**Background**
A tool rental firm hires machines to landscapers and small builders who move soil, slabs and bagged cement through gardens and sites. It wants an electric tracked carrier with a flat deck, driven by radio by someone walking behind. Customers are untrained, overload things, hit kerbs and return machines caked in mud.

**Goals**
- Carry 300 kg spread over the deck; half of that may land on one corner during loading.
- Flat load area of at least 1,100 x 650 mm, no higher than 450 mm.
- At least 3 km/h, with 3 kW of drive power.
- Climb and hold a 15 degree slope fully loaded.
- Turn on the spot loaded, on soil and on dry concrete.
- One hour of driving per charge.
- At most 20 kPa on soft ground, and 75 mm clear under the chassis between the tracks.
- Stop when the radio link is lost, and from a button on the machine. With a flat battery it must still be movable by hand.
- A depot fitter changes a track with hand tools.

**Constraints**
- It passes a 1,000 mm gate and stands on a tail lift 1,500 mm long, which leaves 280 kg for it.
- The depot's chargers are 48 V.
- Rain, mud and hosing down are daily use.
- 200 machines a year, at a works cost of about EUR 2,800.
- The maker is a small steel fabrication shop. Two welders do all the joining, and no single tool may cost over EUR 2,000.

# The design

**A wide deck through a narrow gate**

I budget 215 kg for the machine and size the drives for 545 kg all-up, so it may come out 30 kg heavier without new motors. That is 5,350 N on the ground.

The first choice is where the deck goes. Between the tracks it would lie lower. But a 1,000 mm gate, less two 150 mm belts and 33 mm a side for guards and their screws, leaves 634 mm, and the load needs 650. So the deck goes over the tracks: 1,300 x 800 mm, with its top at 392 mm. The belts reach 310 mm, a 50 mm gap lets mud pass, and a 30 mm tube frame and a 2 mm sheet lie on top. The two 60 mm bearers under that frame hang between the belts. Over the belts they would lift the deck to 452 mm, above the limit.

Ground pressure sets the belt. Two belts of 150 mm, bearing over the 1,020 mm between end wheels, give 5,350 / 306,000 = 17.5 kPa. A 100 mm belt would need 1,340 mm between wheels to reach 20 kPa, and a machine 1,640 mm long.

**Turning on dry concrete**

The slope is not the hardest case. I take rolling resistance as a tenth of the weight. At 15 degrees the tracks then need 5,350 x (0.259 + 0.097) = 1,900 N. The sprocket has 12 teeth at 68 mm pitch, so its working radius is 130 mm, and each sprocket needs 124 N m.

A loaded spin is worse. With friction 0.8 and the full 1,020 mm of belt scrubbing, the turning moment is 0.8 x 5,350 x 1.02 / 4 = 1,090 N m. Over tracks 650 mm apart, and with rolling added, that asks about 253 N m per sprocket. I therefore set the four bottom rollers on each side 6 mm lower than the end wheels. On firm ground only the 510 mm under the rollers bears. They stand 170 mm from the middle on average, which brings the demand down to 181 N m. On soil the whole belt bears, but at friction 0.5 it asks only 171. The price is that an off-centre load rocks the machine by just over a degree.

**Two drives between two belts**

Each side gets a 1,500 W, 48 V motor and a 30:1 worm reducer. Steady torque is 6.5 x 30 x 0.72 = 140 N m. From rest, with the worm at 50%, the peak is 14 x 30 x 0.5 = 210 N m. Both cover their cases, though a spin exceeds the steady rating and is a short duty.

In-line planetary gearboxes would waste less power. But motor and brake are 215 mm long, and two of them across the 530 mm between the track frames leave 50 mm for each gearbox. With a worm the motors lie lengthwise. They sit above the output; below it, they would hang 30 mm off the ground.

A 30:1 worm can't be trusted to hold a slope, so each motor has a spring-applied 5 N m brake. The slope asks 90 / 30 = 3 N m there, even if friction helps nothing.

Each drive shaft has two supports: the reducer's hollow hub, and a self-aligning flange bearing beside the sprocket. The bearing's bolts have play in their holes and are tightened last, so welding errors don't bend the shaft. A plate on the rear cross beam takes the reducer's torque, and two gussets box it to the bearing's plate.

**Mud, knocks and the hose**

The bottom rollers run inside a folded channel with slots in its roof for hosing. Every roller and idler has two sealed 6204 bearings, each behind a separate shaft seal, on a through axle. The same bearing, seal and inner tube serve all twelve of them, so the depot stocks one set.

The idler's axle slides in slotted plates and is set by an M12 rod on each side. It draws back 60 mm to free the belt and has 15 mm in hand for stretch. A recoil spring would soften a jammed stone, but adds cost and a strong spring for a fitter to handle. I leave it out, so a stone loads the axle and rods directly. Whether they stand it isn't worked out; if not, they must be thicker or the spring return.

Four sealed 12 V, 32 Ah lead batteries stand in the front of the centre bay, behind a 3 mm nose plate. Lithium would be lighter, but the cost aim rules it out. A double lead pack adds 38 kg, which could take a machine that comes out at 245 kg over the tail lift's 280.

Fuse, contactor and radio board sit in a welded steel box with a gasketed lid and one gland per cable. At 3 kW the batteries give at least 3,000 / 48 = 63 A, so the main fuse is 80 A. All cables stay between the track frames, and none crosses a driven joint. The stop button cuts both the contactor and the controllers' enable inputs. It sits on a panel recessed under the rear edge, with the isolator, charge socket, gauge and brake release.

**Two hundred a year from a fabrication shop**

The frame is S235: sawn tube, and laser-cut plate folded where needed. None of it needs a die of its own. Tubes that are welded shut get a vent hole. The deck's screw holes are 8 mm for M6, since the frame moves in welding.

Bottom rollers are sand-cast iron; turned from solid, each would start as 8 kg of bar. Sprockets are cast in 42CrMo4 so that their teeth can be hardened, with the hub in one piece because that steel cracks easily when welded. Idlers are cast steel. The two top rollers carry only the belt's upper run and are turned from acetal. The guards take the knocks and are 3 mm S355.

**Assembly and service**

Each track frame is welded in a fixture. The two are joined by cross beams and tray, then posts and deck frame go on, and the whole is painted. Wheels follow, then the drives, whose reducer screws are reached through holes in the bearing plate. Then come shafts, sprockets, belts, electrics and batteries, and last the nose plate, guards and deck. In service, ten screws free the deck sheet, and batteries and control box lift out between the deck's cross tubes. The posts stand back on the cross beams, so a spanner reaches the inner tension nuts.

**Against the brief**

- Payload, 300 kg spread: met, about 70 MPa in the deck sheet. Half of it on one corner bends the deck's end tube to about 100 MPa and a bearer to 90, against 235: met for a load that is set down. One let go without a fall doubles that to 200, as all 300 kg there would: met too. This is why the end tubes have a 3 mm wall, 1.3 times as strong as one of 2 mm, which would reach 260 and bend. A real drop goes beyond that and stays open: its height must be asked of the buyer, the end tubes sized for it, and the drop tested.
- Load area: met, 1,256 x 756 mm between screw heads. Height: met, 398 mm over them.
- Speed: met, 816 mm x 73 rpm = 3.6 km/h. Power: met, 2 x 1,500 W at 48 V.
- Slope: climbing met on ground that resists with a tenth of the weight, 124 of 140 N m; softer ground can go over the steady rating and is to be tested. Holding: met, 3 of 5 N m.
- Spin: met by the motors with a centred load, 181 of 210 N m at friction 0.8 and 171 on soil; the reducer's own limit must still be checked. On grippier concrete, or with the load at one end, to be tested; above friction 0.96 the motors stall and must be stronger.
- One hour: to be tested. Level driving, 535 N at 1 m/s and some 60% efficiency, takes about 890 W from 1,536 Wh, or 1.2 hours at 70% discharge. Slopes and spins take more; their share must be asked of the firm.
- Charging: met in voltage, 4 x 12 = 48 V. Whether the depot's chargers suit lead and the socket's 10 A is still to be asked.
- Ground pressure: met, 17.5 kPa with an even load. Clearance: met, 86 mm under the reducers, 78 with the machine rocked back.
- Stop button: provided, to be tested. Lost link: the radio board's software stops the drives, to be tested. If that hung, the machine would drive on, so a separate timer on the board opens the stop circuit 0.5 s after the software's last pulse. The software sends a pulse only for a valid radio message.
- Flat battery: provided, but slow. A knob opens both brakes, and a hexagon key in the worm moves a track 27 mm per turn. On a slope the machine could then run away, so the knob has no lock and springs back when let go. Whether one person can hold it out and wind with the other hand is to be tested.
- Track change and hosing: to be tested.
- Gate: met, 866 mm over the guard screws. Tail lift: met, 1,345 mm with the idlers fully out.
- Mass: 215 kg budgeted. The castings could take it to about 245, still under 280; to be weighed.
- Cost and tool cost: not costed. Lead batteries, standard-size worm reducers, die-free steelwork and the missing recoil spring serve them. The parts, casting patterns and welding fixture must be priced, and the welding timed: that two welders manage 200 a year isn't shown.

On a smooth deck without lashing points, slabs could slide on a slope onto whoever walks behind. So the sheet's paint holds quartz grit, and four 6 mm eyes are welded under each side tube, where a strap's pull presses them against it. Each takes 2,500 N at about 170 MPa; on 15 degrees, 300 kg pull with 760 N. The eyes leave 44 mm over the belts. These can catch a strap's loose end, so it must be tied up. Untrained customers may not, so the belts need a cover there, which isn't in the model yet. The deck's grip under mud is to be tested.

A weak spot still open: the deck's sheet is softest in the 362 mm field behind the middle cross tube. Its stress under a slab's edge has to be worked out, and the sheet thickened if it yields.

design.py (build123d, millimetres) builds the pieces and their assembly, and ends with product, the parts list, where each made piece names the folder of its shop programs. Its other words: bodies: what moves as one, the first standing still; joins: how the copies of a body hold; joints: a tree, each at 0 in the pose drawn; stops: copies that meet at the end of a range; couples: gears, screws, belts and cables; rolls: how it runs on the floor; cables: drawn only; order: each copy with the way it comes from, and how far; show: about six seconds of the product at work; along: threaded on before the wire is fixed; carries: the load of its use; yearly: how many are made in a year; spec: the ratings, loads, sizes and flows of such a product; drives: what moves each axis; tools: tool points with their payload. Part 1 of 3:

FILE: design.py
"""Electric remote-control tracked flat carrier: 48 V, two worm drives, 300 kg on the deck.

x points forward, y to the left, z up. The drives and the switch panel are at the rear.
"""
import functools
import math

from build123d import *


SIDES = (1, -1)  # left, right
X, Y, Z = Vector(1, 0, 0), Vector(0, 1, 0), Vector(0, 0, 1)
ON_BASE = (Align.CENTER, Align.CENTER, Align.MIN)
UNDER_TOP = (Align.CENTER, Align.CENTER, Align.MAX)

# Deck
DECK_L, DECK_W, DECK_TOP, DECK_T = 1300, 800, 392, 2
DECK_TUBE = dict(w=30, h=30, wall=2, r=3)
END_TUBE = DECK_TUBE | dict(wall=3, r=4.5)  # half the load, let go on a corner, would bend a wall of 2
FRAME_TOP = DECK_TOP - DECK_T
FRAME_Z = FRAME_TOP - DECK_TUBE["h"] / 2
FRAME_BOTTOM = FRAME_TOP - DECK_TUBE["h"]
BORDER_X, BORDER_Y = (DECK_L - DECK_TUBE["w"]) / 2, (DECK_W - DECK_TUBE["w"]) / 2
TUBE_CAP_T = 2
SIDE_TUBE_L, CROSS_TUBE_L = DECK_L - 2 * TUBE_CAP_T, DECK_W - 2 * DECK_TUBE["w"]
CROSS_TUBE_XS = (-350, 42, 350)  # over the posts, and between control box and batteries so that both lift out
DECK_SCREW_XS = [BORDER_X * k / 3 for k in (-3, -1, 1, 3)]
DECK_SCREWS = [(x, side * BORDER_Y) for side in SIDES for x in DECK_SCREW_XS] + [(-BORDER_X, 0), (BORDER_X, 0)]
M6_LOOSE = 8  # under a flange screw; takes up what the frame moves in welding
RIVET_NUT_D, RIVET_NUT_HEAD, RIVET_NUT_L, RIVET_NUT_THREAD = 9, 10, 14, 8  # M6 with a small countersunk head
LASHING_XS = (-500, -180, 180, 500)  # clear of the cross tubes' welds
LASHING_L, LASHING_W, LASHING_T, LASHING_HOLE, LASHING_RIM = 60, 55, 6, 14, 8  # they end inside the guards' width

# Chassis
CHASSIS_TUBE = dict(w=40, h=60, wall=2, r=4)
POST_TUBE = CHASSIS_TUBE | dict(h=40)
CROSS_BEAM_TUBE = CHASSIS_TUBE | dict(wall=5, r=7.5)  # takes the blows on the tracks
VENT = 5  # lets the air out of tubes that are welded shut
BEARER_Y, BEARER_CAP_T = 200, 4
BEARER_BOTTOM = FRAME_BOTTOM - CHASSIS_TUBE["h"]
BEARER_Z = FRAME_BOTTOM - CHASSIS_TUBE["h"] / 2
CROSS_BEAM_X, CROSS_BEAM_Z = 360, 108  # they lie flat
CROSS_BEAM_TOP = CROSS_BEAM_Z + CHASSIS_TUBE["w"] / 2
BAY_END, CROSS_BEAM_BACK = CROSS_BEAM_X - CHASSIS_TUBE["h"] / 2, CROSS_BEAM_X + CHASSIS_TUBE["h"] / 2
POST_L = BEARER_BOTTOM - CROSS_BEAM_TOP
POST_X = BAY_END + POST_TUBE["h"] / 2  # on the inner edge of the cross beams, so that a spanner passes in front of them to the inner tension nuts
POST_FACE, POST_Z, POST_SCREW_PITCH = BAY_END + POST_TUBE["h"], CROSS_BEAM_TOP + POST_L / 2, 132
NOSE_T, NOSE_PLAY = 3, 2  # the plate that shields the batteries

# Track 150 x 68 x 42; radii are measured from the centres of the end wheels
TRACK_Y, TRACK_W, PITCH, LINKS, TEETH = 325, 150, 68, 42, 12
RUN_R, EDGE_IN_R, EDGE_OUT_R, BACK_R, TREAD_R = 118, 123, 131, 136, 152
RUN_W = 92  # the flat running faces
ROLLER_DROP = 6  # the bottom rollers stand this much lower than the end wheels, so that on firm ground only the track under them skids in a turn
AXLE_Z, SPROCKET_X = TREAD_R + ROLLER_DROP, -520
SPAN = (LINKS - TEETH) * PITCH / 2
IDLER_X, TRACK_X = SPROCKET_X + SPAN, SPROCKET_X + SPAN / 2
TREAD_ROOT_R = 127
TREAD_TOP = [(-30, -14), (17, -14), (17, -26), (7, -30), (10, -54), (-10, -73), (-29, -73), (-8, -52), (-12, -30), (-30, -26)]
TREAD_ROOT = [(-36, -7), (23, -7), (24, -33), (18, -38), (22, -58), (6, -74.5), (-45, -74.5), (-21, -50), (-23, -39), (-36, -34)]
HORN_Y, HORN_H, HORN_ROOT, HORN_TIP = 21, 18, (28, 14), (14, 7)
POCKET_R, POCKET_MOUTH, POCKET_FLOOR = 133, (46, 26), (22, 24)

# Side guards
GUARD_Y, GUARD_Z, GUARD_T, GUARD_BEND = 427, 161, 3, 2.5
GUARD_SPAN, GUARD_R, GUARD_FOLD = 1040, 108, 18
GUARD_HOLE, GUARD_HOLE_X = 75, 522
CROSS_X, CROSS_L, CROSS_W = 275, 100, 18
GUARD_SCREW_X, GUARD_SCREW_PITCH = 322, 106
BRACKET_T, BRACKET_BEND, BRACKET_H, BRACKET_FACE, BRACKET_HOLE = 4, 4, 136, 46, 30

# Track beams, rollers and idlers
BEAM_L, BEAM_W, BEAM_H, BEAM_T, BEAM_BEND, BEAM_TOP = 760, 104, 88, 4, 4, 168
BEAM_NOTCH_W, BEAM_NOTCH_L, BEAM_LOBE_D, CLEAN_OUT = 36, 64, 44, (104, 56)
BULKHEAD_XS, BULKHEAD_H, BULKHEAD_T, BULKHEAD_PLAY = (-CROSS_BEAM_X, 313), 80, 6, 0.3  # the front one stands between the last roller and the drawn-back idler
BULKHEAD_ARCH_W, BULKHEAD_ARCH_H = 64, 34  # higher and wider than the track's horns
ROLLER_D, ROLLER_PITCH, ROLLER_PLAY = 120, 170, 0.25  # the play lets a roller into the folded beam; its nut then draws the legs in
ROLLER_XS = [TRACK_X + ROLLER_PITCH * (k - 1.5) for k in range(4)]
ROLLER_Z = TREAD_R - RUN_R + ROLLER_D / 2
CLEAN_OUT_XS = [x + ROLLER_PITCH / 2 for x in ROLLER_XS[:-1]]
TOP_ROLLER_D, TOP_ROLLER_X = 100, -105
TOP_ROLLER_Z = AXLE_Z + RUN_R - TOP_ROLLER_D / 2
SADDLE_W = 50
WHEEL_W, WAIST_W, HUB_D, DRAFT = 90, 60, 60, 2
ROLLER_RIM, ROLLER_WEB = 8, 7
IDLER_RIM_W, IDLER_RIM, IDLER_WEB, IDLER_HOLES, IDLER_HOLE, IDLER_HOLE_R = 22, 11, 8, 6, 44, 70
BEARING_BORE, BEARING_D, BEARING_W = 20, 47, 14  # 6204-2RS
BEARING_OUT = 38  # from the wheel's middle to each bearing's outer face
BEARING_IN = BEARING_OUT - BEARING_W
SEAT_D, PLASTIC_SEAT_D, SHOULDER_D = 46.98, 46.92, 41  # the seat is N7
GUIDE_D, GUIDE_W = 27, 6  # a web in the wheel's middle, which centres the bearing tube for the axle
SPACER_D, AXLE_HOLE, SEAL_W = 26, 20.5, WHEEL_W / 2 - BEARING_OUT  # shaft seal DIN 3760, 26 x 47 x 7
COLLAR_D, COLLAR_T = 38, 5
AXLE_D, AXLE_HEAD_AF, AXLE_HEAD_H, AXLE_THREAD, AXLE_THREAD_L = 19.98, 30, 8, 16, 27
AXLE_RELIEF_D, AXLE_RELIEF_W = 13, 3.15
PLATE_T, PLATE_LAP, LAP_BOTTOM, LAP_TOP = 8, 76, 84, 159
LAP_X = BEAM_L / 2 - PLATE_LAP
PLATE_OUT = BEAM_W / 2 + PLATE_T  # from the track's middle to a side plate's outer face
CROSS_BEAM_L = 2 * (TRACK_Y - PLATE_OUT)

# Tensioners
SLACKEN, TIGHTEN, FORK_R = 60, 15, 34
EYE_W, EYE_NOSE, EYE_TAIL, EYE_ROD = 30, 20, 28, 3  # the rod lies outward of the eye's middle, to leave the spanner's jaws room beside the fork plate
ROD_D, ROD_L, ROD_PITCH, ROD_IN = 12, 130, 1.75, 16
EYE_OFFSET = PLATE_OUT + EYE_W / 2
ROD_OFFSET = EYE_OFFSET + EYE_ROD
LUG_X, LUG_W, LUG_H, LUG_HOLE = 390, 50, 36, 13
ROLLER_GRIP, IDLER_GRIP = BEAM_W, 2 * (PLATE_OUT + EYE_W)
BEARING_TUBE_L, ROLLER_SPACER_L, IDLER_SPACER_L = 2 * BEARING_IN, BEAM_W / 2 - BEAM_T - BEARING_OUT - ROLLER_PLAY, BEAM_W / 2 - BEARING_OUT - ROLLER_PLAY

# Drives
TOOTH_R, TOOTH_ROOT, TOOTH_TIP, SPROCKET_W, SPROCKET_RIM, SPOKES, SPOKE_W = 132, 36, 16, 20, 16, 4, 20
SPROCKET_HUB_D, SPROCKET_HUB_IN, SPROCKET_HUB_OUT, SPROCKET_BOSS_D, SPROCKET_SHOULDER = 50, 12, 68, 60, 15
REDUCER_BORE, SPROCKET_BORE, SHAFT_PLAY, SHAFT_D, SHAFT_TAPER, SHAFT_FILLET = 25, 30, 0.02, 35, 10, 1.2
END_THREAD, END_THREAD_L, END_DRILL_L = 10, 22, 28
# DIN 6885. The keys' flanks bear 65 MPa (sprocket) and 52 MPa (reducer) in a loaded spin, 97 and 78 at the peak torque
KEY_W, KEY_H, KEY_DEPTH, KEYWAY_DEPTH, SPROCKET_KEY_L, REDUCER_KEY_L = 8, 7, 4, 3.3, 70, 100
END_WASHER_D, END_WASHER_T, M10_CLEAR, M6_CLEAR = 42, 6, 11, 6.6  # the end bolts are tightened to 45 N m
UNIT_W, UNIT_BOLTS, UNIT_FLANGE, UNIT_H, UNIT_RING_D, UNIT_RING, UNIT_SCREW_Z = 108, 83, 13, 31, 42, (2, 40), 35.5  # UCF206
UNIT_Y = TRACK_Y - BEAM_W / 2
SET_SCREW_ANGLES = (90, 210)
DRIVE_PLATE_W, DRIVE_PLATE_HOLE, DRIVER_HOLE = 124, 44, 11
UNIT_PLATE_HOLE = 13  # with the unit's own holes of 12 it shifts 2.5 each way, to where the reducer puts the shaft
REDUCER_Y, CENTRES, RATIO = 110, 63, 30  # RV63
REDUCER_HUB, REDUCER_FACE, REDUCER_SPIGOT, REDUCER_PCD, REDUCER_INPUT = 56, 53, 80, 95, 95
WORM_TAIL, WORM_SOCKET = 74, 8
REDUCER_PLATE_T, REDUCER_PLATE_R, REDUCER_PLATE_HOLE, M8_CLEAR = 6, 62, 80.5, 9
GUSSET_L, GUSSET_T, GUSSET_SNIP, GUSSET_ZS = 62, 4, 8, (CROSS_BEAM_Z, AXLE_Z + 12)
GUSSET_Y = REDUCER_Y + REDUCER_FACE + REDUCER_PLATE_T
GUSSET_W = CROSS_BEAM_L / 2 - GUSSET_Y
MOTOR_FLANGE, MOTOR_SPIGOT, MOTOR_PCD, MOTOR_SHAFT, MOTOR_SHAFT_L, MOTOR_KEY, MOTOR_KEY_L = 120, 80, 100, 19, 40, 6, 32  # IEC 80 B14
MOTOR_D, MOTOR_L, BRAKE_D, BRAKE_L, INPUT_FLANGE_T = 130, 170, 102, 45, 8
MOTOR_X, MOTOR_Z = SPROCKET_X + REDUCER_INPUT, AXLE_Z + CENTRES
MOTOR_ENTRY_X, MOTOR_ENTRY_Z, MOTOR_ENTRY_YS = 168, 76, (-21, -7, 7, 21)
LEVER_X, LEVER_W, LEVER_T, LEVER_R, LEVER_PIN, ANCHOR_X, RELEASE_STROKE = MOTOR_L + 32, 12, 3, 84, 6, MOTOR_L + 2, 14  # the brake's hand release
# The shaft is located by the flange bearing alone: its shoulder stands 2 off the reducer's hub, and both ends stop 1 short of their hubs' faces
SHAFT_IN = REDUCER_Y - REDUCER_HUB + 1
SHAFT_L = TRACK_Y + SPROCKET_HUB_OUT - 1 - SHAFT_IN
SHAFT_STEPS = (REDUCER_Y + REDUCER_HUB + 2 - SHAFT_IN, UNIT_Y + UNIT_RING[0] - SHAFT_IN)
REDUCER_KEY_Z, SPROCKET_KEY_Z = REDUCER_Y - SHAFT_IN, TRACK_Y + (SPROCKET_HUB_OUT - SPROCKET_HUB_IN) / 2 - SHAFT_IN

# Tray and batteries
TRAY_W, TRAY_H, TRAY_T, TRAY_BEND, TRAY_TOP = 410, 28, 2, 2, 98
BATTERY_L, BATTERY_W, BATTERY_H, BATTERY_POST_X, BATTERY_POST_H = 267, 77, 170, 112, 12  # 6-EVF-32
BATTERY_LUG, BATTERY_LUG_Z, BOOT_W, BOOT_H, BOOT_SNOUT = 18, 8, 23, 16, 19
BATTERY_YS = [BATTERY_W * k for k in (-1.5, -0.5, 0.5, 1.5)]
PACK_W, MAT_T = 4 * BATTERY_W, 4
STOP_L, SIDE_STOP_L, SIDE_STOP_X, STOP_LEG, STOP_PLAY = 296, 80, 70, 22, 4
BATTERY_X = BAY_END - STOP_PLAY - BATTERY_L / 2  # the front cross beam is their fourth stop
PAD_L, PAD_H, PAD_T = 60, 15, 6  # foam, squeezed by a third; it takes up the batteries' tolerance
BATTERY_Z = TRAY_TOP + MAT_T
BATTERY_TOP = BATTERY_Z + BATTERY_H
CLAMP_L, CLAMP_W, CLAMP_H, CLAMP_ROD_Y, CLAMP_ROD_L = 356, 44, 22, 165, 190
WELD_NUTS = {6: dict(flats=11, height=5, hole=8), 8: dict(flats=14, height=6.5, hole=10.5)}  # DIN 929
DRAIN_D, DRAINS = 20, [(x, y) for x in (-300, 305) for y in (-182, 182)]

# Electrics. The box is welded tight, its lid has a gasket, and each cable has a gland of its own.
BOX_X, BOX_L, BOX_W, BOX_H, BOX_T, BOX_BEND = -83, 180, 210, 100, 1.5, 1.5
RIM_T, RIM_W, GASKET_W, GASKET_T, GASKET_SET, LID_SKIRT, LID_PLAY = 3, 20, 8, 3, 2, 14, 0.5  # the lid stops on standoffs, with the foam squeezed by a third
BOX_FLOOR, BOX_TOP = TRAY_TOP + BOX_T, TRAY_TOP + BOX_H
LID_Z = BOX_TOP + RIM_T + GASKET_SET
OPENING_L, OPENING_W = BOX_L - 2 * BOX_T, BOX_W - 2 * BOX_T
RIM_L, RIM_WIDE = OPENING_L + 2 * RIM_W, OPENING_W + 2 * RIM_W
BOX_FIXINGS = [(-70, 88), (70, 40), (46, -88)]  # these and the following places are measured from the box's middle
LID_SCREWS = [(x * (RIM_L / 2 - 7), y * (RIM_WIDE / 2 - 7)) for x in (-1, 0, 1) for y in (-1, 0, 1) if x or y]
GLAND_THREAD, GLAND_HOLE, GLAND_IN, GLAND_OUT, GLAND_BORE, GLAND_NUT = 16, 16.3, 8, 25, 10.2, (20, 4)  # M16 x 1.5, for cables of 4.5 to 10
STUD_Z, UPPER_PORT_Z = 56, 82
SIDE_PORTS = {"minus": (66, STUD_Z), "battery": (36, STUD_Z), "plus": (6, STUD_Z), "signal": (-24, UPPER_PORT_Z), "brake": (-58, UPPER_PORT_Z)}
REAR_PORTS = {"to isolator": (70, STUD_Z), "from isolator": (30, STUD_Z), "to converter": (-10, STUD_Z), "from converter": (-50, STUD_Z),
              "panel": (50, UPPER_PORT_Z), "stop": (10, UPPER_PORT_Z), "aerial": (-30, UPPER_PORT_Z)}
FUSE_POSTS, CONTACTOR_POSTS, BUS_POSTS, BLADE_L, BLADE_PITCH = (-25, 25), (-15, 15), (-18, 0, 18), 24, 9
FUSE_AT = (SIDE_PORTS["battery"][0] - FUSE_POSTS[1], REAR_PORTS["to isolator"][0], 0)  # x, y and turn; the heavy leads run straight from gland to post
CONTACTOR_AT = (SIDE_PORTS["plus"][0] - CONTACTOR_POSTS[1], REAR_PORTS["from isolator"][0], 0)
BUS_AT, FUSE_BLOCK_AT = (SIDE_PORTS["minus"][0], -36, 90), (22, -45, 90)
FUSE_EARS, CONTACTOR_EARS, BUS_EARS, FUSE_BLOCK_EARS, EAR_T = 94, 80, 70, 54, 4
STUDS = [(x, y + end * ears / 2) if turn else (x + end * ears / 2, y)
         for (x, y, turn), ears in ((FUSE_AT, FUSE_EARS), (CONTACTOR_AT, CONTACTOR_EARS), (BUS_AT, BUS_EARS), (FUSE_BLOCK_AT, FUSE_BLOCK_EARS)) for end in (-1, 1)]
STUD_HOLE, STUD_L, TRAY_STUD_HOLE, TRAY_STUD_L, BOX_STUD_L, STANDOFF_HOLE, STANDOFF_L, LID_STANDOFF_HOLE = 4, 12, 5, 15, 12, 4.2, 8, 7.1
LID_HOLE, BOX_HOLE, M5_CLEAR = 4.8, 6, 5.5
BOARD_AT, BOARD_L, BOARD_W, BOARD_T, BOARD_R, BOARD_HOLE = (-46, -52), 75, 95, 1.6, 3, 3.2
BOARD_HOLES = [(x * (BOARD_L / 2 - 5), y * (BOARD_W / 2 - 5)) for x in (-1, 1) for y in (-1, 1)]
STANDOFFS = [(BOARD_AT[0] + x, BOARD_AT[1] + y) for x, y in BOARD_HOLES]
BOARD_Z = TRAY_TOP + STANDOFF_L
SOCKETS = {"supply": (30, 30), "stop": (30, 16), "contactor": (30, 2), "left brake": (30, -12), "right brake": (30, -26),
           "left signal": (-17, -41), "right signal": (3, -41), "precharge": (-31, -30), "radio": (-25, 24)}
CONTROLLER_X, CONTROLLER_Y, CONTROLLER_EARS, CONTROLLER_H, POWER_PLUG_D = BOX_X, 162, 176, 42, 18
CONTROLLER_POSTS = {"hall": -73, "W": -60, "V": -49, "U": -38} | {name: SIDE_PORTS[name][0] for name in ("signal", "plus", "minus")}
PLUG_TOP = 54
CONVERTER_X, CONVERTER_L, CONVERTER_EARS = -279, 68, 86
CLIP_EARS, CLIP_T, CLIP_W, CLIP_H = 62, 3, 42, 7
RISER_X, TIE_ZS = -CROSS_BEAM_BACK - 30, (155, 266)
TRAY_STUDS = ([(CONTROLLER_X + end * CONTROLLER_EARS / 2, side * CONTROLLER_Y) for side in SIDES for end in (-1, 1)]
              + [(CONVERTER_X + end * CONVERTER_EARS / 2, 0) for end in (-1, 1)])
BOX_STUDS = [(BOX_X + x, y) for x, y in BOX_FIXINGS]  # they point down through the tray, so that the box's floor has no open hole
PANEL_X = -DECK_L / 2 + DECK_TUBE["w"]
PANEL_W, PANEL_T, PANEL_BEND, PANEL_LIP, PANEL_Z, PANEL_BELOW, PANEL_ABOVE = 354, 3, 3, 32, 320, 38, 66
PANEL_SCREW_YS = (-150, -75, 75, 150)
STOP_Y, SOCKET_Y, GAUGE_Y, ISOLATOR_Y, RELEASE_Y = -115, -55, -5, 70, 145
PANEL_BARRELS = (STOP_Y, SOCKET_Y, GAUGE_Y, RELEASE_Y)
RELEASE_DEPTH, RELEASE_STEM = 52, 36  # behind the panel's face: the control's body, and the knob's stem, which holds both wires
PANEL_HOLE, PANEL_THREAD, ISOLATOR_HOLE, ISOLATOR_SCREWS, M4_CLEAR, STOP_STROKE = 22.5, 22, 32, 46, 4.5, 4
AERIAL_Y, AERIAL_IN, AERIAL_HOLE = -30, 19, 10.5  # it hangs from the panel's lip, in the open toward the operator, who walks behind

# What lies on the deck
CARTON, CARTON_AT, CARTON_TURN = (100, 232, 66), (597, -280), 7
HANDSET, HANDSET_AT = (62, 140, 34), (604, -286)


def place(origin, z_dir=Z, x_dir=X):
    return Location(Plane(origin, x_dir=x_dir, z_dir=z_dir))


def outward(side, x, y, z):
    """A place y from the middle on that side, with its z axis pointing away from the middle."""
    return place((x, side * y, z), side * Y)


def upright(side, y, thickness):
    """For a plate drawn in the chassis' x and z, whose inner face is y from the middle."""
    return place((0, side * y + (thickness if side > 0 else 0), 0), -Y)


def half_section(points):
    """An outline of (radius, z), to be revolved about z."""
    with BuildSketch(Plane.XZ) as section:
        Polygon(*points, align=None)
    return section.sketch


def tube_section(w, h, wall, r):
    with BuildSketch(Plane.YZ) as section:
        RectangleRounded(w, h, r)
        RectangleRounded(w - 2 * wall, h - 2 * wall, r - wall, mode=Mode.SUBTRACT)
    return section.sketch


def channel_section(width, height, thickness, radius):
    """A U that stands on z = 0, to be drawn out along x."""
    with BuildSketch(Plane.YZ) as section:
        Rectangle(width, height, align=(Align.CENTER, Align.MIN))
        fillet(section.vertices().group_by(Axis.Y)[0], radius + thickness)
        with Locations((0, thickness)):
            RectangleRounded(width - 2 * thickness, 2 * height, radius, align=(Align.CENTER, Align.MIN), mode=Mode.SUBTRACT)
    return section.sketch


def angle_section(plane, along, across, thickness, radius):
    """An L with its outer corner at the plane's origin."""
    with BuildSketch(plane) as section:
        Rectangle(along, across, align=Align.MIN)
        fillet(section.vertices().sort_by_distance((0, 0, 0))[0], radius + thickness)
        with Locations((thickness, thickness)):
            RectangleRounded(2 * along, 2 * across, radius, align=Align.MIN, mode=Mode.SUBTRACT)
    return section.sketch


# ---------------------------------------------------------------- deck

def make_deck_sheet():
    with BuildPart() as sheet:
        with BuildSketch():
            RectangleRounded(DECK_L, DECK_W, 2)
            with Locations(*DECK_SCREWS):
                Circle(M6_LOOSE / 2, mode=Mode.SUBTRACT)
        extrude(amount=DECK_T)
    return sheet.part


def make_deck_side_tube():
    with BuildPart() as tube:
        extrude(tube_section(**DECK_TUBE), SIDE_TUBE_L / 2, both=True)
        with Locations(*[(x, 0, DECK_TUBE["h"] / 2) for x in DECK_SCREW_XS]):
            CounterSinkHole(RIVET_NUT_D / 2, RIVET_NUT_HEAD / 2, RIVET_NUT_L, 90)
    return tube.part


def make_deck_end_tube():
    """Both ends are drilled alike, so that either can take the switch panel."""
    with BuildPart() as tube:
        extrude(tube_section(**END_TUBE), CROSS_TUBE_L / 2, both=True)
        with Locations((0, 0, DECK_TUBE["h"] / 2), *[place((x, -DECK_TUBE["w"] / 2, 0), -Y) for x in PANEL_SCREW_YS]):
            CounterSinkHole(RIVET_NUT_D / 2, RIVET_NUT_HEAD / 2, RIVET_NUT_L, 90)
    return tube.part


def make_deck_cross_tube():
    with BuildPart() as tube:
        extrude(tube_section(**DECK_TUBE), CROSS_TUBE_L / 2, both=True)
        Cylinder(VENT / 2, DECK_TUBE["h"], align=UNDER_TOP, mode=Mode.SUBTRACT)
    return tube.part


def make_tube_cap():
    with BuildPart() as cap:
        with BuildSketch():
            RectangleRounded(DECK_TUBE["w"], DECK_TUBE["h"], DECK_TUBE["r"])
        extrude(amount=TUBE_CAP_T)
    return cap.part


def make_lashing_eye():
    """Welded under a side tube, so that a strap's pull presses it on. The tube's inner face is y = 0, and the hole lies outside the tube."""
    with BuildPart() as eye:
        with BuildSketch() as outline:
            Rectangle(LASHING_L, LASHING_W, align=(Align.CENTER, Align.MIN))
            fillet(outline.vertices().group_by(Axis.Y)[-1], 12)
            with Locations((0, LASHING_W - LASHING_RIM - LASHING_HOLE / 2)):
                Circle(LASHING_HOLE / 2, mode=Mode.SUBTRACT)
        extrude(amount=LASHING_T)
    return eye.part


def make_bearer():
    with BuildPart() as tube:
        extrude(tube_section(**CHASSIS_TUBE), DECK_L / 2, both=True)
        Cylinder(VENT / 2, CHASSIS_TUBE["h"], align=UNDER_TOP, mode=Mode.SUBTRACT)
    return tube.part


def make_bearer_cap():
    with BuildPart() as cap:
        with BuildSketch():
            RectangleRounded(CHASSIS_TUBE["w"], CHASSIS_TUBE["h"], CHASSIS_TUBE["r"])
        extrude(amount=BEARER_CAP_T)
    return cap.part


# ---------------------------------------------------------------- chassis

def make_post():
    """All four are drilled alike: the holes vent them, and in the front pair take the nose plate's rivet nuts."""
    with BuildPart() as tube:
        extrude(tube_section(**POST_TUBE), POST_L / 2, both=True)
        with Locations((0, 0, POST_TUBE["h"] / 2)), GridLocations(POST_SCREW_PITCH, 0, 2, 1):
            CounterSinkHole(RIVET_NUT_D / 2, RIVET_NUT_HEAD / 2, RIVET_NUT_L, 90)
    return tube.part


def make_nose_plate():
    """Closes the bay in front of the batteries, from the cross beam up between the bearers. Its origin is at the height of the posts' middle."""
    half = POST_TUBE["w"] / 2
    with BuildPart() as plate:
        with BuildSketch() as outline:
            Rectangle(2 * (BEARER_Y + half), POST_L - 2 * NOSE_PLAY)
            Rectangle(2 * (BEARER_Y - half - NOSE_PLAY), FRAME_BOTTOM - NOSE_PLAY - POST_Z, align=(Align.CENTER, Align.MIN))
            fillet(outline.vertices(), 2)
            with GridLocations(2 * BEARER_Y, POST_SCREW_PITCH, 2, 2):
                Circle(M6_LOOSE / 2, mode=Mode.SUBTRACT)
        extrude(amount=NOSE_T)
    return plate.part


def make_cross_beam():
    """The two holes face up in the rear beam and take the cable clip; in the front one they face down and drain it."""
    with BuildPart() as tube:
        extrude(tube_section(**CROSS_BEAM_TUBE), CROSS_BEAM_L / 2, both=True)
        with BuildSketch(Plane.XZ):
            with GridLocations(CLIP_EARS, 0, 2, 1):
                Circle(5 / 2)  # M5
        extrude(amount=CHASSIS_TUBE["w"], mode=Mode.SUBTRACT)
    return tube.part


def make_track_beam():
    """A channel for the bottom rollers, drawn on its back; the idler draws back into the notch, and mud is hosed out through the slots."""
    axles = [(x, BEAM_TOP - ROLLER_Z) for x in ROLLER_XS]
    with BuildPart() as beam:
        extrude(channel_section(BEAM_W, BEAM_H, BEAM_T, BEAM_BEND), BEAM_L / 2, both=True)
        for leg in (-BEAM_W / 2, BEAM_W / 2 - BEAM_T):
            with BuildSketch(Plane.XZ.offset(leg)):
                with Locations(*axles):
                    Circle(BEAM_LOBE_D / 2)
            extrude(amount=BEAM_T)
        with BuildSketch():
            with Locations((BEAM_L / 2, 0)):
                SlotOverall(2 * BEAM_NOTCH_L, BEAM_NOTCH_W)
            with Locations(*[(x, 0) for x in CLEAN_OUT_XS]):
                SlotOverall(*CLEAN_OUT)
        extrude(amount=BEAM_T, mode=Mode.SUBTRACT)
        with BuildSketch(Plane.XZ):
            with Locations(*axles):
                Circle(AXLE_HOLE / 2)
        extrude(amount=BEAM_W, both=True, mode=Mode.SUBTRACT)
    return beam.part


def make_bulkhead():
    """Closes the track beam at a cross beam, so that the outer leg's load reaches the frame. Its top is y = 0."""
    with BuildPart() as bulkhead:
        with BuildSketch() as outline:
            Rectangle(BEAM_W - 2 * (BEAM_T + BULKHEAD_PLAY), BULKHEAD_H, align=(Align.CENTER, Align.MAX))
            chamfer(outline.vertices().group_by(Axis.Y)[-1], 2 * BEAM_BEND)
            with Locations((0, -BULKHEAD_H)):
                RectangleRounded(BULKHEAD_ARCH_W, 2 * BULKHEAD_ARCH_H, 16, mode=Mode.SUBTRACT)
        extrude(amount=BULKHEAD_T)
    return bulkhead.part


def make_roller_saddle():
    """Stands on the track beam and holds the top roller."""
    axle = TOP_ROLLER_Z - BEAM_TOP
    with BuildPart() as saddle:
        extrude(channel_section(BEAM_W, axle + SADDLE_W, BEAM_T, BEAM_BEND), SADDLE_W / 2, both=True)
        with BuildSketch(Plane.XZ):
            SlotCenterToCenter(2 * axle, SADDLE_W, rotation=90)
            with Locations((0, axle)):
                Circle(AXLE_HOLE / 2, mode=Mode.SUBTRACT)
        extrude(amount=BEAM_W, both=True, mode=Mode.INTERSECT)
    return saddle.part


def make_drive_plate():
    """Carries the flange bearing. Before that goes on, a straight driver reaches the reducer's screws through the four small holes."""
    half = DRIVE_PLATE_W / 2
    with BuildPart() as plate:
        with BuildSketch() as outline:
            Polygon((SPROCKET_X - half, AXLE_Z - half), (-BEAM_L / 2, LAP_BOTTOM), (-LAP_X, LAP_BOTTOM), (-LAP_X, LAP_TOP),
                    (SPROCKET_X + half, AXLE_Z + half), (SPROCKET_X - half, AXLE_Z + half), align=None)
            fillet(outline.vertices().group_by(Axis.X)[0], 12)
            with Locations((SPROCKET_X, AXLE_Z)):
                Circle(DRIVE_PLATE_HOLE / 2, mode=Mode.SUBTRACT)
                with GridLocations(UNIT_BOLTS, UNIT_BOLTS, 2, 2):  # UCF206
                    Circle(UNIT_PLATE_HOLE / 2, mode=Mode.SUBTRACT)
                with PolarLocations(REDUCER_PCD / 2, 4):
                    Circle(DRIVER_HOLE / 2, mode=Mode.SUBTRACT)
        extrude(amount=PLATE_T)
    return plate.part


def make_gusset():
    """Two of them, one at the axle's height, box the drive plate and the reducer plate together. The cross beam's edge is x = 0."""
    with BuildPart() as gusset:
        with BuildSketch() as outline:
            Rectangle(GUSSET_L, GUSSET_W, align=(Align.MAX, Align.CENTER))
            chamfer(outline.vertices().group_by(Axis.X)[-1], GUSSET_SNIP)
        extrude(amount=GUSSET_T)
    return gusset.part


def make_reducer_plate():
    """Hooks over the rear cross beam and takes the reducer's torque."""
    r, foot = REDUCER_PLATE_R, CROSS_BEAM_TOP - 32
    with BuildPart() as plate:
        with BuildSketch():
            with BuildLine():
                Polyline((SPROCKET_X, AXLE_Z - r), (-CROSS_BEAM_BACK, foot), (-CROSS_BEAM_BACK, CROSS_BEAM_TOP), (-BAY_END - 8, CROSS_BEAM_TOP),
                         (-BAY_END - 8, CROSS_BEAM_TOP + 15), (-CROSS_BEAM_BACK, AXLE_Z + 21), (SPROCKET_X + 85, AXLE_Z + 21), (SPROCKET_X + 40, AXLE_Z + r),
                         (SPROCKET_X, AXLE_Z + r))
                ThreePointArc((SPROCKET_X, AXLE_Z + r), (SPROCKET_X - r, AXLE_Z), (SPROCKET_X, AXLE_Z - r))
            make_face()
            with Locations((SPROCKET_X, AXLE_Z)):
                Circle(REDUCER_PLATE_HOLE / 2, mode=Mode.SUBTRACT)  # RV63 side spigot
                with PolarLocations(REDUCER_PCD / 2, 4):
                    Circle(M8_CLEAR / 2, mode=Mode.SUBTRACT)
        extrude(amount=REDUCER_PLATE_T)
    return plate.part


def make_fork_plate():
    """The axle's nut clamps it between a spacer's collar and an eye; the slot's ends stop the idler."""
    nose, top, bottom = IDLER_X + TIGHTEN, AXLE_Z + FORK_R, AXLE_Z - FORK_R
    with BuildPart() as plate:
        with BuildSketch():
            with BuildLine():
                Polyline((nose, top), (LUG_X - 30, top), (LAP_X, LAP_TOP), (LAP_X, LAP_BOTTOM), (BEAM_L / 2, LAP_BOTTOM), (IDLER_X - 20, bottom), (nose, bottom))
                ThreePointArc((nose, bottom), (nose + FORK_R, AXLE_Z), (nose, top))
            make_face()
            with Locations((IDLER_X + (TIGHTEN - SLACKEN) / 2, AXLE_Z)):
                SlotOverall(SLACKEN + TIGHTEN + AXLE_D, AXLE_HOLE, mode=Mode.SUBTRACT)
        extrude(amount=PLATE_T)
    return plate.part


def make_tension_lug():
    with BuildPart() as lug:
        with BuildSketch() as outline:
            Rectangle(LUG_H, LUG_W, align=(Align.MIN, Align.CENTER))
            fillet(outline.vertices().group_by(Axis.X)[-1], 12)
            with Locations((ROD_OFFSET - PLATE_OUT, 0)):
                Circle(LUG_HOLE / 2, mode=Mode.SUBTRACT)
        extrude(amount=PLATE_T)
    return lug.part


BRACKET_REACH = GUARD_Y - GUARD_T - TRACK_Y - BEAM_W / 2


def make_guard_bracket():
    with BuildPart() as bracket:
        extrude(angle_section(Plane.YZ, BRACKET_FACE, BRACKET_REACH, BRACKET_T, BRACKET_BEND), BRACKET_H / 2, both=True)
        with Locations((0, BRACKET_HOLE, 0)), GridLocations(GUARD_SCREW_PITCH, 0, 2, 1):
            Hole(WELD_NUTS[6]["hole"] / 2)
    return bracket.part


def make_guard():
    """Its outer face is z = 0, and the fold points inward."""
    with BuildPart() as guard:
        with BuildSketch():
            SlotCenterToCenter(GUARD_SPAN, 2 * GUARD_R)
            with GridLocations(GUARD_HOLE_X, 0, 3, 1):
                Circle(GUARD_HOLE / 2, mode=Mode.SUBTRACT)
            with GridLocations(2 * CROSS_X, 0, 2, 1):
                Rectangle(CROSS_L, CROSS_W, mode=Mode.SUBTRACT)
                Rectangle(CROSS_W, CROSS_L, mode=Mode.SUBTRACT)
            with GridLocations(2 * GUARD_SCREW_X, GUARD_SCREW_PITCH, 2, 2):
                Circle(M6_LOOSE / 2, mode=Mode.SUBTRACT)
        extrude(amount=GUARD_T)
        edge = Plane((0, GUARD_R + GUARD_BEND + GUARD_T, 0), x_dir=-Y, z_dir=-X)
        extrude(angle_section(edge, 10, GUARD_FOLD, GUARD_T, GUARD_BEND), GUARD_SPAN / 2, both=True)
    return guard.part


def make_tray():
    with BuildPart() as tray:
        extrude(channel_section(TRAY_W, TRAY_H, TRAY_T, TRAY_BEND), BAY_END, both=True)
        with Locations(*TRAY_STUDS):
            Hole(TRAY_STUD_HOLE / 2)
        with Locations(*BOX_STUDS):
            Hole(BOX_HOLE / 2)
        with Locations(*[(BATTERY_X, side * CLAMP_ROD_Y) for side in SIDES]):
            Hole(WELD_NUTS[8]["hole"] / 2)
        with Locations(*DRAINS):
            Hole(DRAIN_D / 2)
    return tray.part


def make_battery_stop():
    with BuildPart() as stop:
        extrude(angle_section(Plane.YZ, STOP_LEG, STOP_LEG, TRAY_T, TRAY_BEND), STOP_L / 2, both=True)
    return stop.part


def make_battery_side_stop():
    with BuildPart() as stop:
        extrude(angle_section(Plane.YZ, STOP_LEG, STOP_LEG, TRAY_T, TRAY_BEND), SIDE_STOP_L / 2, both=True)
    return stop.part


def make_battery_mat():
    with BuildPart() as mat:
        with BuildSketch():
            RectangleRounded(BATTERY_L, PACK_W, 5)
        extrude(amount=MAT_T)
    return mat.part


def make_battery_pad():
    with BuildPart() as pad:
        Box(PAD_L, PAD_H, PAD_T, align=ON_BASE)
    return pad.part


def make_battery_clamp():
    with BuildPart() as clamp:
        extrude(channel_section(CLAMP_W, CLAMP_H, TRAY_T, TRAY_BEND), CLAMP_L / 2, both=True)
        with GridLocations(2 * CLAMP_ROD_Y, 0, 2, 1):
            Hole(M8_CLEAR / 2)
    return clamp.part


# ---------------------------------------------------------------- running gear

def track_runs():
    """The loop's four straight runs, from the top of the sprocket: where each starts (x along the track, z outward, a wheel's radius inside it), its length, and the bend after it."""
    corners = [Vector(x - TRACK_X, 0, z) for x, z in ((SPROCKET_X, 0), (IDLER_X, 0), (ROLLER_XS[-1], -ROLLER_DROP), (ROLLER_XS[0], -ROLLER_DROP))]
    ways = [end - start for start, end in zip(corners, corners[1:] + corners[:1])]
    headings = [math.degrees(math.atan2(-way.Z, way.X)) % 360 for way in ways] + [360]
    return [(Pos(corner) * Rot(0, heading, 0), way.length, after - heading) for corner, way, heading, after in zip(corners, ways, headings, headings[1:])]


def track_stations(offset):
    """Places round the loop, a pitch apart."""
    stations, behind, degree = [], 0, PITCH * TEETH / 360
    for start, length, bend in track_runs():
        for along in ((link + offset) * PITCH - behind for link in range(LINKS)):
            if 0 <= along < length + bend * degree:
                stations.append(start * Pos(min(along, length), 0, 0) * Rot(0, max(along - length, 0) / degree, 0))
        behind += length + bend * degree
    return stations


def frustum(z0, size0, z1, size1):
    with BuildPart() as block:
        for z, size in ((z0, size0), (z1, size1)):
            with BuildSketch(Plane.XY.offset(z)):
                Rectangle(*size)
        loft(ruled=True)
    return block.part


def tread_lug():
    with BuildPart() as lug:
        for radius, outline in ((TREAD_ROOT_R, TREAD_ROOT), (TREAD_R, TREAD_TOP)):
            with BuildSketch(Plane.XY.offset(radius)):
                Polygon(*outline[::-1], align=None)
        loft(ruled=True)
    return lug.part


def make_track():
    """Endless rubber track: two rows of lugs outside; guide horns and the sprocket's pockets inside."""
    half = [(RUN_W / 2, RUN_R), (TRACK_W / 2, EDGE_IN_R), (TRACK_W / 2, EDGE_OUT_R), (RUN_W / 2, BACK_R)]
    lug, horn = tread_lug(), frustum(RUN_R - HORN_H, HORN_TIP, RUN_R + 1, HORN_ROOT)
    pocket = frustum(RUN_R - 4, POCKET_MOUTH, POCKET_R, POCKET_FLOOR)
    with BuildPart() as track:
        for start, length, bend in track_runs():
            end = start * Pos(length, 0, 0)
            with BuildSketch(Plane(end.position, x_dir=Y, z_dir=end.x_axis.direction)) as belt:
                Polygon(*half, *[(-y, r) for y, r in half[::-1]], align=None)
            revolve(axis=end.y_axis, revolution_arc=bend)
            extrude(belt.sketch, length, dir=-end.x_axis.direction)
        with Locations(*[core * Rot(0, 0, row) for core in track_stations(0) for row in (0, 180)]):
            add(lug)
        with Locations(*[core * Pos(0, side * HORN_Y, 0) for core in track_stations(0) for side in SIDES]):
            add(horn)
        with Locations(*track_stations(0.5)):
            add(pocket, mode=Mode.SUBTRACT)
    return track.part


def wheel_bore(seat):
    """(radius, z) of one half, from the mouth inward: the lead-in, the seat of seal and bearing, their shoulder, and the web."""
    end, r = WHEEL_W / 2, seat / 2
    return [(r + 0.6, end), (r, end - 1), (r, BEARING_IN), (SHOULDER_D / 2, BEARING_IN), (SHOULDER_D / 2, GUIDE_W / 2), (GUIDE_D / 2, GUIDE_W / 2)]


def bearing_room(seat):
    """The bore of every wheel, alike from both ends."""
    half = [(0, WHEEL_W / 2), *wheel_bore(seat)]
    with BuildPart() as room:
        revolve(half_section([(r, -z) for r, z in half] + half[::-1]), Axis.Z)
    return room.part


def lean(height):
    return height * math.tan(math.radians(DRAFT))


def roller_section(stock=0):
    """Two dished rims on a waist that clears the track's horns; the casting has that much stock on its treads and ends."""
    end, inner, rim, hub = WHEEL_W / 2, WAIST_W / 2, ROLLER_D / 2, HUB_D / 2
    dish, slope = inner + ROLLER_WEB, 1 / (end - inner - ROLLER_WEB)
    tread = [(rim + 1.3 * stock, inner + lean(rim + stock - hub)), (rim + stock, end + stock)] if stock else [(rim, inner + lean(rim - hub)), (rim, end - 1), (rim - 1, end)]
    half = [(hub, inner), *tread, (rim - ROLLER_RIM + 1 + slope * stock, end + stock), (rim - ROLLER_RIM, dish), (hub + 1, dish),
            (hub - slope * stock, end + stock), (0, end + stock)]
    with BuildSketch(Plane.XZ) as section:
        Polygon(*[(r, -z) for r, z in half[::-1]], *half, align=None)
        fillet([v for v in section.vertices() if abs(v.Y) in (inner, dish)], 3)
    return section.sketch


def make_bottom_roller():
    with BuildPart() as roller:
        revolve(roller_section(), Axis.Z)
        add(bearing_room(SEAT_D), mode=Mode.SUBTRACT)
    return roller.part


def make_top_roller():
    end, inner, rim = WHEEL_W / 2, WAIST_W / 2, TOP_ROLLER_D / 2
    half = [(HUB_D / 2, inner), (rim, inner), (rim, end - 1), (rim - 1, end), (0, end)]
    with BuildPart() as roller:
        revolve(half_section([(r, -z) for r, z in half[::-1]] + half), Axis.Z)
        add(bearing_room(PLASTIC_SEAT_D), mode=Mode.SUBTRACT)
    return roller.part


def idler_section(stock=0):
    """The casting, with that much stock on the tread and the hub's ends."""
    end, edge, web, hub = WHEEL_W / 2 + stock, IDLER_RIM_W / 2, IDLER_WEB / 2, HUB_D / 2
    half = [(RUN_R + stock, edge), (RUN_R - IDLER_RIM + 1, edge), (RUN_R - IDLER_RIM, web), (hub + lean(end), web), (hub, end), (0, end)]
    crown = [(RUN_R + stock + lean(edge), 0)] if stock else []
    with BuildSketch(Plane.XZ) as section:
        Polygon(*[(r, -z) for r, z in half[::-1]], *crown, *half, align=None)
        fillet([v for v in section.vertices() if abs(v.Y) == web], 4)
    return section.sketch


def idler_casting(stock=0):
    with BuildPart() as casting:
        revolve(idler_section(stock), Axis.Z)
        with BuildSketch():
            with PolarLocations(IDLER_HOLE_R, IDLER_HOLES):
                Circle(IDLER_HOLE / 2)
        extrude(amount=IDLER_WEB, both=True, taper=-2 * DRAFT, mode=Mode.SUBTRACT)
    return casting.part


def make_idler():
    with BuildPart() as idler:
        add(idler_casting())
        add(bearing_room(SEAT_D), mode=Mode.SUBTRACT)
    return idler.part


def sprocket_wheel():
    """The toothed rim and its spokes, as cast."""
    with BuildSketch() as windows:
        Circle(RUN_R - SPROCKET_RIM)
        Circle(SPROCKET_BOSS_D / 2 + 6, mode=Mode.SUBTRACT)
        with PolarLocations(0, SPOKES):
            Rectangle(RUN_R, SPOKE_W, align=(Align.MIN, Align.CENTER), mode=Mode.SUBTRACT)
        fillet(windows.vertices(), 9)
    with BuildSketch() as outline:
        Circle(RUN_R)
        with PolarLocations(RUN_R - 2, TEETH, 180 / TEETH):
            Polygon((0, -TOOTH_ROOT / 2), (TOOTH_R - RUN_R + 2, -TOOTH_TIP / 2), (TOOTH_R - RUN_R + 2, TOOTH_TIP / 2), (0, TOOTH_ROOT / 2), align=None)
        fillet(outline.vertices(), 4)
    with BuildPart() as wheel:
        extrude(outline.sketch, SPROCKET_W / 2, taper=DRAFT)
        extrude(windows.sketch, SPROCKET_W / 2, taper=-DRAFT, mode=Mode.SUBTRACT)
        mirror(about=Plane.XY)
    return wheel.part


def sprocket_hub_section(stock=0):
    """The casting has that much stock on the hub's ends and round its nose."""
    hub, boss, face = SPROCKET_HUB_D / 2, SPROCKET_BOSS_D / 2, SPROCKET_W / 2
    foot, back, front = boss + 4, SPROCKET_HUB_IN + stock, SPROCKET_HUB_OUT + stock
    nose = [(hub + stock, front)] if stock else [(boss - lean(SPROCKET_SHOULDER - face), SPROCKET_SHOULDER), (hub, SPROCKET_SHOULDER), (hub, front - 1), (hub - 1, front)]
    with BuildSketch(Plane.XZ) as section:
        Polygon((0, -back), (foot + face - back, -back), (foot, -face), (foot, face), (boss, face), *nose, (0, front), align=None)
        fillet(section.vertices().sort_by_distance((boss, face))[0], 3)
    return section.sketch


def make_sprocket():
    bore = SPROCKET_BORE / 2
    with BuildPart() as sprocket:
        add(sprocket_wheel())
        revolve(sprocket_hub_section(), Axis.Z)
        revolve(half_section([(0, -SPROCKET_HUB_IN), (bore + 0.8, -SPROCKET_HUB_IN), (bore, -SPROCKET_HUB_IN + 0.8), (bore, SPROCKET_HUB_OUT),
                              (0, SPROCKET_HUB_OUT)]), Axis.Z, mode=Mode.SUBTRACT)
        Box(bore + KEYWAY_DEPTH, KEY_W, 2 * SPROCKET_HUB_OUT, align=(Align.MIN, Align.CENTER, Align.CENTER), mode=Mode.SUBTRACT)
    return sprocket.part


KEY_SEATS = {"reducer": (REDUCER_BORE / 2 - KEY_DEPTH, REDUCER_KEY_Z, REDUCER_KEY_L), "sprocket": (SPROCKET_BORE / 2 - KEY_DEPTH, SPROCKET_KEY_Z, SPROCKET_KEY_L)}


def make_drive_shaft():
    """z = 0 is the reducer's end. The end bolt clamps the sprocket and the bearing's ring against the shoulder."""
    inner, outer, middle, (first, second) = (REDUCER_BORE - SHAFT_PLAY) / 2, (SPROCKET_BORE - SHAFT_PLAY) / 2, SHAFT_D / 2, SHAFT_STEPS
    with BuildPart() as shaft:
        with BuildSketch(Plane.XZ) as section:
            Polygon((0, 0), (inner - 1, 0), (inner, 1), (inner, first), (middle, first + SHAFT_TAPER), (middle, second), (outer, second),
                    (outer, SHAFT_L - 1), (outer - 1, SHAFT_L), (0, SHAFT_L), align=None)
            fillet(section.vertices().sort_by_distance((outer, second))[0], SHAFT_FILLET)
        revolve(axis=Axis.Z)
        for floor, z, length in KEY_SEATS.values():
            with BuildSketch(Plane.YZ.offset(floor)):
                with Locations((0, z)):
                    SlotOverall(length, KEY_W, rotation=90)
            extrude(amount=KEY_H, mode=Mode.SUBTRACT)
        with Locations((0, 0, SHAFT_L)):
            Hole(END_THREAD / 2, END_THREAD_L)
            Hole((END_THREAD - 1.5) / 2, END_DRILL_L)
    return shaft.part


def make_end_washer():
    with BuildPart() as washer:
        with BuildSketch():
            Circle(END_WASHER_D / 2)
            Circle(M10_CLEAR / 2, mode=Mode.SUBTRACT)
        extrude(amount=END_WASHER_T)
    return washer.part


def axle_outline(grip):
    """(radius, z) from the tip to the head. The shank stops 1 short of the grip, so that the nut clamps."""
    shank, tip, thread = grip - 1, grip - 1 + AXLE_THREAD_L, AXLE_THREAD / 2
    return [(thread - 1.5, -tip), (thread, -tip + 1.5), (thread, -shank), (AXLE_D / 2 - 0.8, -shank), (AXLE_D / 2, -shank + 0.8), (AXLE_D / 2, 0)]


def axle(grip):
    outline, corner = axle_outline(grip), AXLE_HEAD_AF * 0.6
    with BuildPart() as bolt:
        with BuildSketch():
            RegularPolygon(AXLE_HEAD_AF / 2, 6, major_radius=False)
        extrude(amount=AXLE_HEAD_H)
        revolve(half_section([(0, 0), (corner, 0), (corner, AXLE_HEAD_H - 2), (corner - 3.5, AXLE_HEAD_H), (0, AXLE_HEAD_H)]), Axis.Z, mode=Mode.INTERSECT)
        revolve(half_section([(0, outline[0][1]), *outline, (0, 0)]), Axis.Z)
        with BuildSketch(Plane.XY.offset(1 - grip)):
            Circle(AXLE_THREAD)
            Circle(AXLE_RELIEF_D / 2, mode=Mode.SUBTRACT)
        extrude(amount=-AXLE_RELIEF_W, mode=Mode.SUBTRACT)
    return bolt.part


def make_roller_axle():
    return axle(ROLLER_GRIP)


def make_idler_axle():
    return axle(IDLER_GRIP)


def sleeve(length):
    with BuildPart() as ring:
        Cylinder(SPACER_D / 2, length, align=ON_BASE)
        chamfer(ring.edges().filter_by(GeomType.CIRCLE), 0.5)
        Hole(AXLE_HOLE / 2)
    return ring.part


def make_bearing_tube():
    return sleeve(BEARING_TUBE_L)


def make_roller_spacer():
    """The seal's lip runs on it, and keeps it in the roller until the axle is in."""
    return sleeve(ROLLER_SPACER_L)


def make_idler_spacer():
    """Its collar bears on the fork plate, on both sides of the slot."""
    with BuildPart() as spacer:
        add(sleeve(IDLER_SPACER_L))
        with Locations((0, 0, IDLER_SPACER_L)):
            Cylinder(COLLAR_D / 2, COLLAR_T, align=UNDER_TOP)
        chamfer(spacer.edges().filter_by(GeomType.CIRCLE).group_by(SortBy.RADIUS)[-1], 0.5)
        Hole(AXLE_HOLE / 2)
    return spacer.part

def make_tension_eye():
    with BuildPart() as eye:
        with Locations(((EYE_NOSE - EYE_TAIL) / 2, 0, 0)):
            Box(EYE_NOSE + EYE_TAIL, EYE_W, EYE_W)
        Hole(AXLE_HOLE / 2)
        with Locations(Plane((-EYE_TAIL, 0, EYE_ROD), z_dir=-X)):
            Hole(ROD_D / 2, EYE_TAIL)
    return eye.part


# ---------------------------------------------------------------- bought drive parts

def make_flange_bearing():
    """UCF206: the housing with its outer ring."""
    with BuildPart() as unit:
        with BuildSketch():
            RectangleRounded(UNIT_W, UNIT_W, 12)
        extrude(amount=UNIT_FLANGE)
        Cone(43, 38, UNIT_H, align=ON_BASE)
        Hole(UNIT_RING_D / 2 + 0.05)
        with Locations((0, 0, UNIT_H)):
            Hole(31, 4)
        Cylinder(31, 8, align=ON_BASE, mode=Mode.SUBTRACT)
        with GridLocations(UNIT_BOLTS, UNIT_BOLTS, 2, 2):
            Hole(6)
        with Locations(place((0, 36, 22), Y)):
            Cylinder(3, 14, align=ON_BASE)  # grease nipple
    return unit.part


def set_screw_places():
    return [Rot(0, 0, angle) * place((UNIT_RING_D / 2, 0, UNIT_SCREW_Z), X, Y) for angle in SET_SCREW_ANGLES]


def make_flange_bearing_ring():
    with BuildPart() as ring:
        with BuildSketch(Plane.XY.offset(UNIT_RING[0])):
            Circle(UNIT_RING_D / 2)
            Circle(SPROCKET_BORE / 2, mode=Mode.SUBTRACT)
        extrude(amount=UNIT_RING[1] - UNIT_RING[0])
        chamfer(ring.edges().filter_by(GeomType.CIRCLE).group_by(SortBy.RADIUS)[0], 1.3)
        with Locations(*set_screw_places()):
            Hole(3, 8)
    return ring.part


REDUCER_TAPS = [(REDUCER_PCD / 2 * math.cos(math.radians(a)), REDUCER_PCD / 2 * math.sin(math.radians(a))) for a in range(0, 360, 90)]  # four of its eight
MOTOR_TAPS = [(MOTOR_PCD / 2 * math.cos(math.radians(a)), MOTOR_PCD / 2 * math.sin(math.radians(a))) for a in range(45, 360, 90)]


def along_x(points, z=0):
    """An outline of (x, radius), to be revolved about a line along x at that height."""
    with BuildSketch(Plane.XY.offset(z)) as section:
        Polygon(*points, align=None)
    return section.sketch


def make_reducer_case():
    """RV63, about its output axis y; the worm lies above it and points to +x."""
    worm_axis, flange = Axis((0, 0, CENTRES), X), REDUCER_INPUT - INPUT_FLANGE_T
    with BuildPart() as case:
        with Locations((0, 0, 12)):
            Box(144, 56, 168)
        for x, z, length, height in ((0, -68, 144, 8), (-8.5, 98, 127, 8), (-68, 15, 8, 174)):  # the three mounting faces
            with Locations((x, 0, z)):
                Box(length, 103, height)
        with Locations(*[(-8.5, 0, z) for z in (66, 76, 86)]):
            Box(127, 84, 3)  # cooling ribs
        for radius, reach in ((62, 45), (55, REDUCER_FACE), (REDUCER_SPIGOT / 2, REDUCER_HUB - 0.5)):
            Cylinder(radius, 2 * reach, rotation=(90, 0, 0))
        revolve(along_x([(-WORM_TAIL, 0), (-WORM_TAIL, 27), (flange, 27), (flange, MOTOR_FLANGE / 2), (REDUCER_INPUT, MOTOR_FLANGE / 2), (REDUCER_INPUT, 0)], CENTRES), worm_axis)
        with Locations((-10, 0, 102)):
            Cylinder(8, 10, align=ON_BASE)  # breather
        revolve(along_x([(-WORM_TAIL, 0), (-WORM_TAIL, 10.05), (-44, 10.05), (-44, 20), (44, 20), (44, 15.05), (91, 15.05), (91, MOTOR_SPIGOT / 2 + 0.02),
                         (REDUCER_INPUT, MOTOR_SPIGOT / 2 + 0.02), (REDUCER_INPUT, 0)], CENTRES), worm_axis, mode=Mode.SUBTRACT)
        Cylinder(54, 44, rotation=(90, 0, 0), mode=Mode.SUBTRACT)
        Cylinder(22.55, 2 * REDUCER_HUB, rotation=(90, 0, 0), mode=Mode.SUBTRACT)
        with Locations(*[place((x, side * REDUCER_FACE, z), side * Y) for side in SIDES for x, z in REDUCER_TAPS]):
            Hole(4, 16)
        with Locations(*[place((REDUCER_INPUT, y, CENTRES + z), X, Y) for y, z in MOTOR_TAPS]):
            Hole(M6_CLEAR / 2, INPUT_FLANGE_T)
        with Locations((0, 0, -64)), GridLocations(100, 85, 2, 2):
            Hole(4.25, 8)
    return case.part


def make_worm():
    """Its tail runs in a lip seal, flush with the case; with the brake released, a hexagon key there winds the carrier along."""
    with BuildPart() as worm:
        revolve(along_x([(-WORM_TAIL, 0), (-WORM_TAIL, 10), (-43.9, 10), (-43.9, 13), (-28, 13), (-26, 14.5), (26, 14.5), (28, 13), (40, 13), (40, 17), (43.9, 17),
                         (43.9, 15), (90, 15), (90, MOTOR_SHAFT / 2), (52, MOTOR_SHAFT / 2), (52, 0)]), Axis.X)
        with Locations((71, 0, 9.3)):
            Box(38, MOTOR_KEY, MOTOR_KEY, mode=Mode.SUBTRACT)
        with BuildSketch(Plane.YZ.offset(-WORM_TAIL)):
            RegularPolygon(WORM_SOCKET / 2, 6, major_radius=False)
        extrude(amount=12, mode=Mode.SUBTRACT)
    return worm.part


def make_worm_wheel():
    half = [(48, 12), (34, 12), (28, 21.9), (22.5, 21.9), (22.5, REDUCER_HUB), (REDUCER_BORE / 2 + 0.8, REDUCER_HUB), (REDUCER_BORE / 2, REDUCER_HUB - 0.8)]
    with BuildPart() as wheel:
        revolve(half_section([(r, -z) for r, z in half[::-1]] + half), Axis.Z)
        Box(REDUCER_BORE / 2 + KEYWAY_DEPTH, KEY_W, 2 * REDUCER_HUB, align=(Align.MIN, Align.CENTER, Align.CENTER), mode=Mode.SUBTRACT)
    return wheel.part


def make_motor_stator():
    """The flange's face is x = 0, and the shaft points to -x."""
    with BuildPart() as stator:
        revolve(along_x([(-3, 10.05), (-3, MOTOR_SPIGOT / 2), (0, MOTOR_SPIGOT / 2), (0, MOTOR_FLANGE / 2), (16, MOTOR_FLANGE / 2), (16, 56), (MOTOR_L, 56),
                         (MOTOR_L, 10.05), (155, 10.05), (155, 36), (20, 36), (20, 10.05)]), Axis.X)
        with BuildSketch(Plane.YZ.offset(22)):
            with PolarLocations(MOTOR_D / 2 - 5.1, 28):
                Rectangle(10, 3)
        extrude(amount=MOTOR_L - 30)
        with Locations((135, 0, 70)):
            Box(50, 62, 40)  # terminal box
        with Locations(*[place((MOTOR_ENTRY_X, y, MOTOR_ENTRY_Z), X, Y) for y in MOTOR_ENTRY_YS]):
            Cylinder(5.5, 8, align=UNDER_TOP)
        with Locations(*[place((0, y, z), -X, Y) for y, z in MOTOR_TAPS]):
            Hole(3, 14)
    return stator.part


def make_motor_rotor():
    shaft = MOTOR_SHAFT / 2 - 0.01
    with BuildPart() as rotor:
        revolve(along_x([(-MOTOR_SHAFT_L, 0), (-MOTOR_SHAFT_L, shaft - 0.8), (0.8 - MOTOR_SHAFT_L, shaft), (0, shaft), (0, 10), (20.1, 10), (20.1, 13), (35, 13),
                         (35, 35), (140, 35), (140, 13), (154.9, 13), (154.9, 10), (MOTOR_L + 2, 10), (MOTOR_L + 2, 7.5), (MOTOR_L + 25, 7.5), (MOTOR_L + 25, 0)]), Axis.X)
        with BuildSketch(Plane.XY.offset(6)):
            with Locations((-MOTOR_SHAFT_L / 2, 0)):
                SlotOverall(MOTOR_KEY_L, MOTOR_KEY)
        extrude(amount=MOTOR_KEY, mode=Mode.SUBTRACT)
    return rotor.part


def make_hall_board():
    with BuildPart() as board:
        revolve(along_x([(153.4, 18), (153.4, 35), (155, 35), (155, 18)]), Axis.X)
        with BuildSketch(Plane.YZ.offset(153.4)):
            with PolarLocations(30, 3, 60, 90):
                Rectangle(1.6, 4)
        extrude(amount=-10)
    return board.part


def make_brake():
    """Spring-applied: the coil and its armature round the disc, with two pins for the release lever and an arm for its cable's sheath."""
    r, end = BRAKE_D / 2, MOTOR_L + BRAKE_L
    with BuildPart() as brake:
        revolve(along_x([(MOTOR_L, 42), (MOTOR_L, r), (end - 3, r), (end, r - 3), (end, 0), (end - 12, 0), (end - 12, 16), (MOTOR_L + 8.2, 16), (MOTOR_L + 8.2, 42)]), Axis.X)
        with Locations((LEVER_X, 0, 0)):
            Cylinder(LEVER_PIN / 2, BRAKE_D + 2 * (LEVER_T + 2))
        with BuildSketch(Plane.YZ.offset(ANCHOR_X)):
            with Locations((-(r + LEVER_R) / 2, 0)):
                SlotCenterToCenter(LEVER_R - r, 14)
            with Locations((-LEVER_R, 0)):
                Circle(2.6, mode=Mode.SUBTRACT)
        extrude(amount=4)
    return brake.part
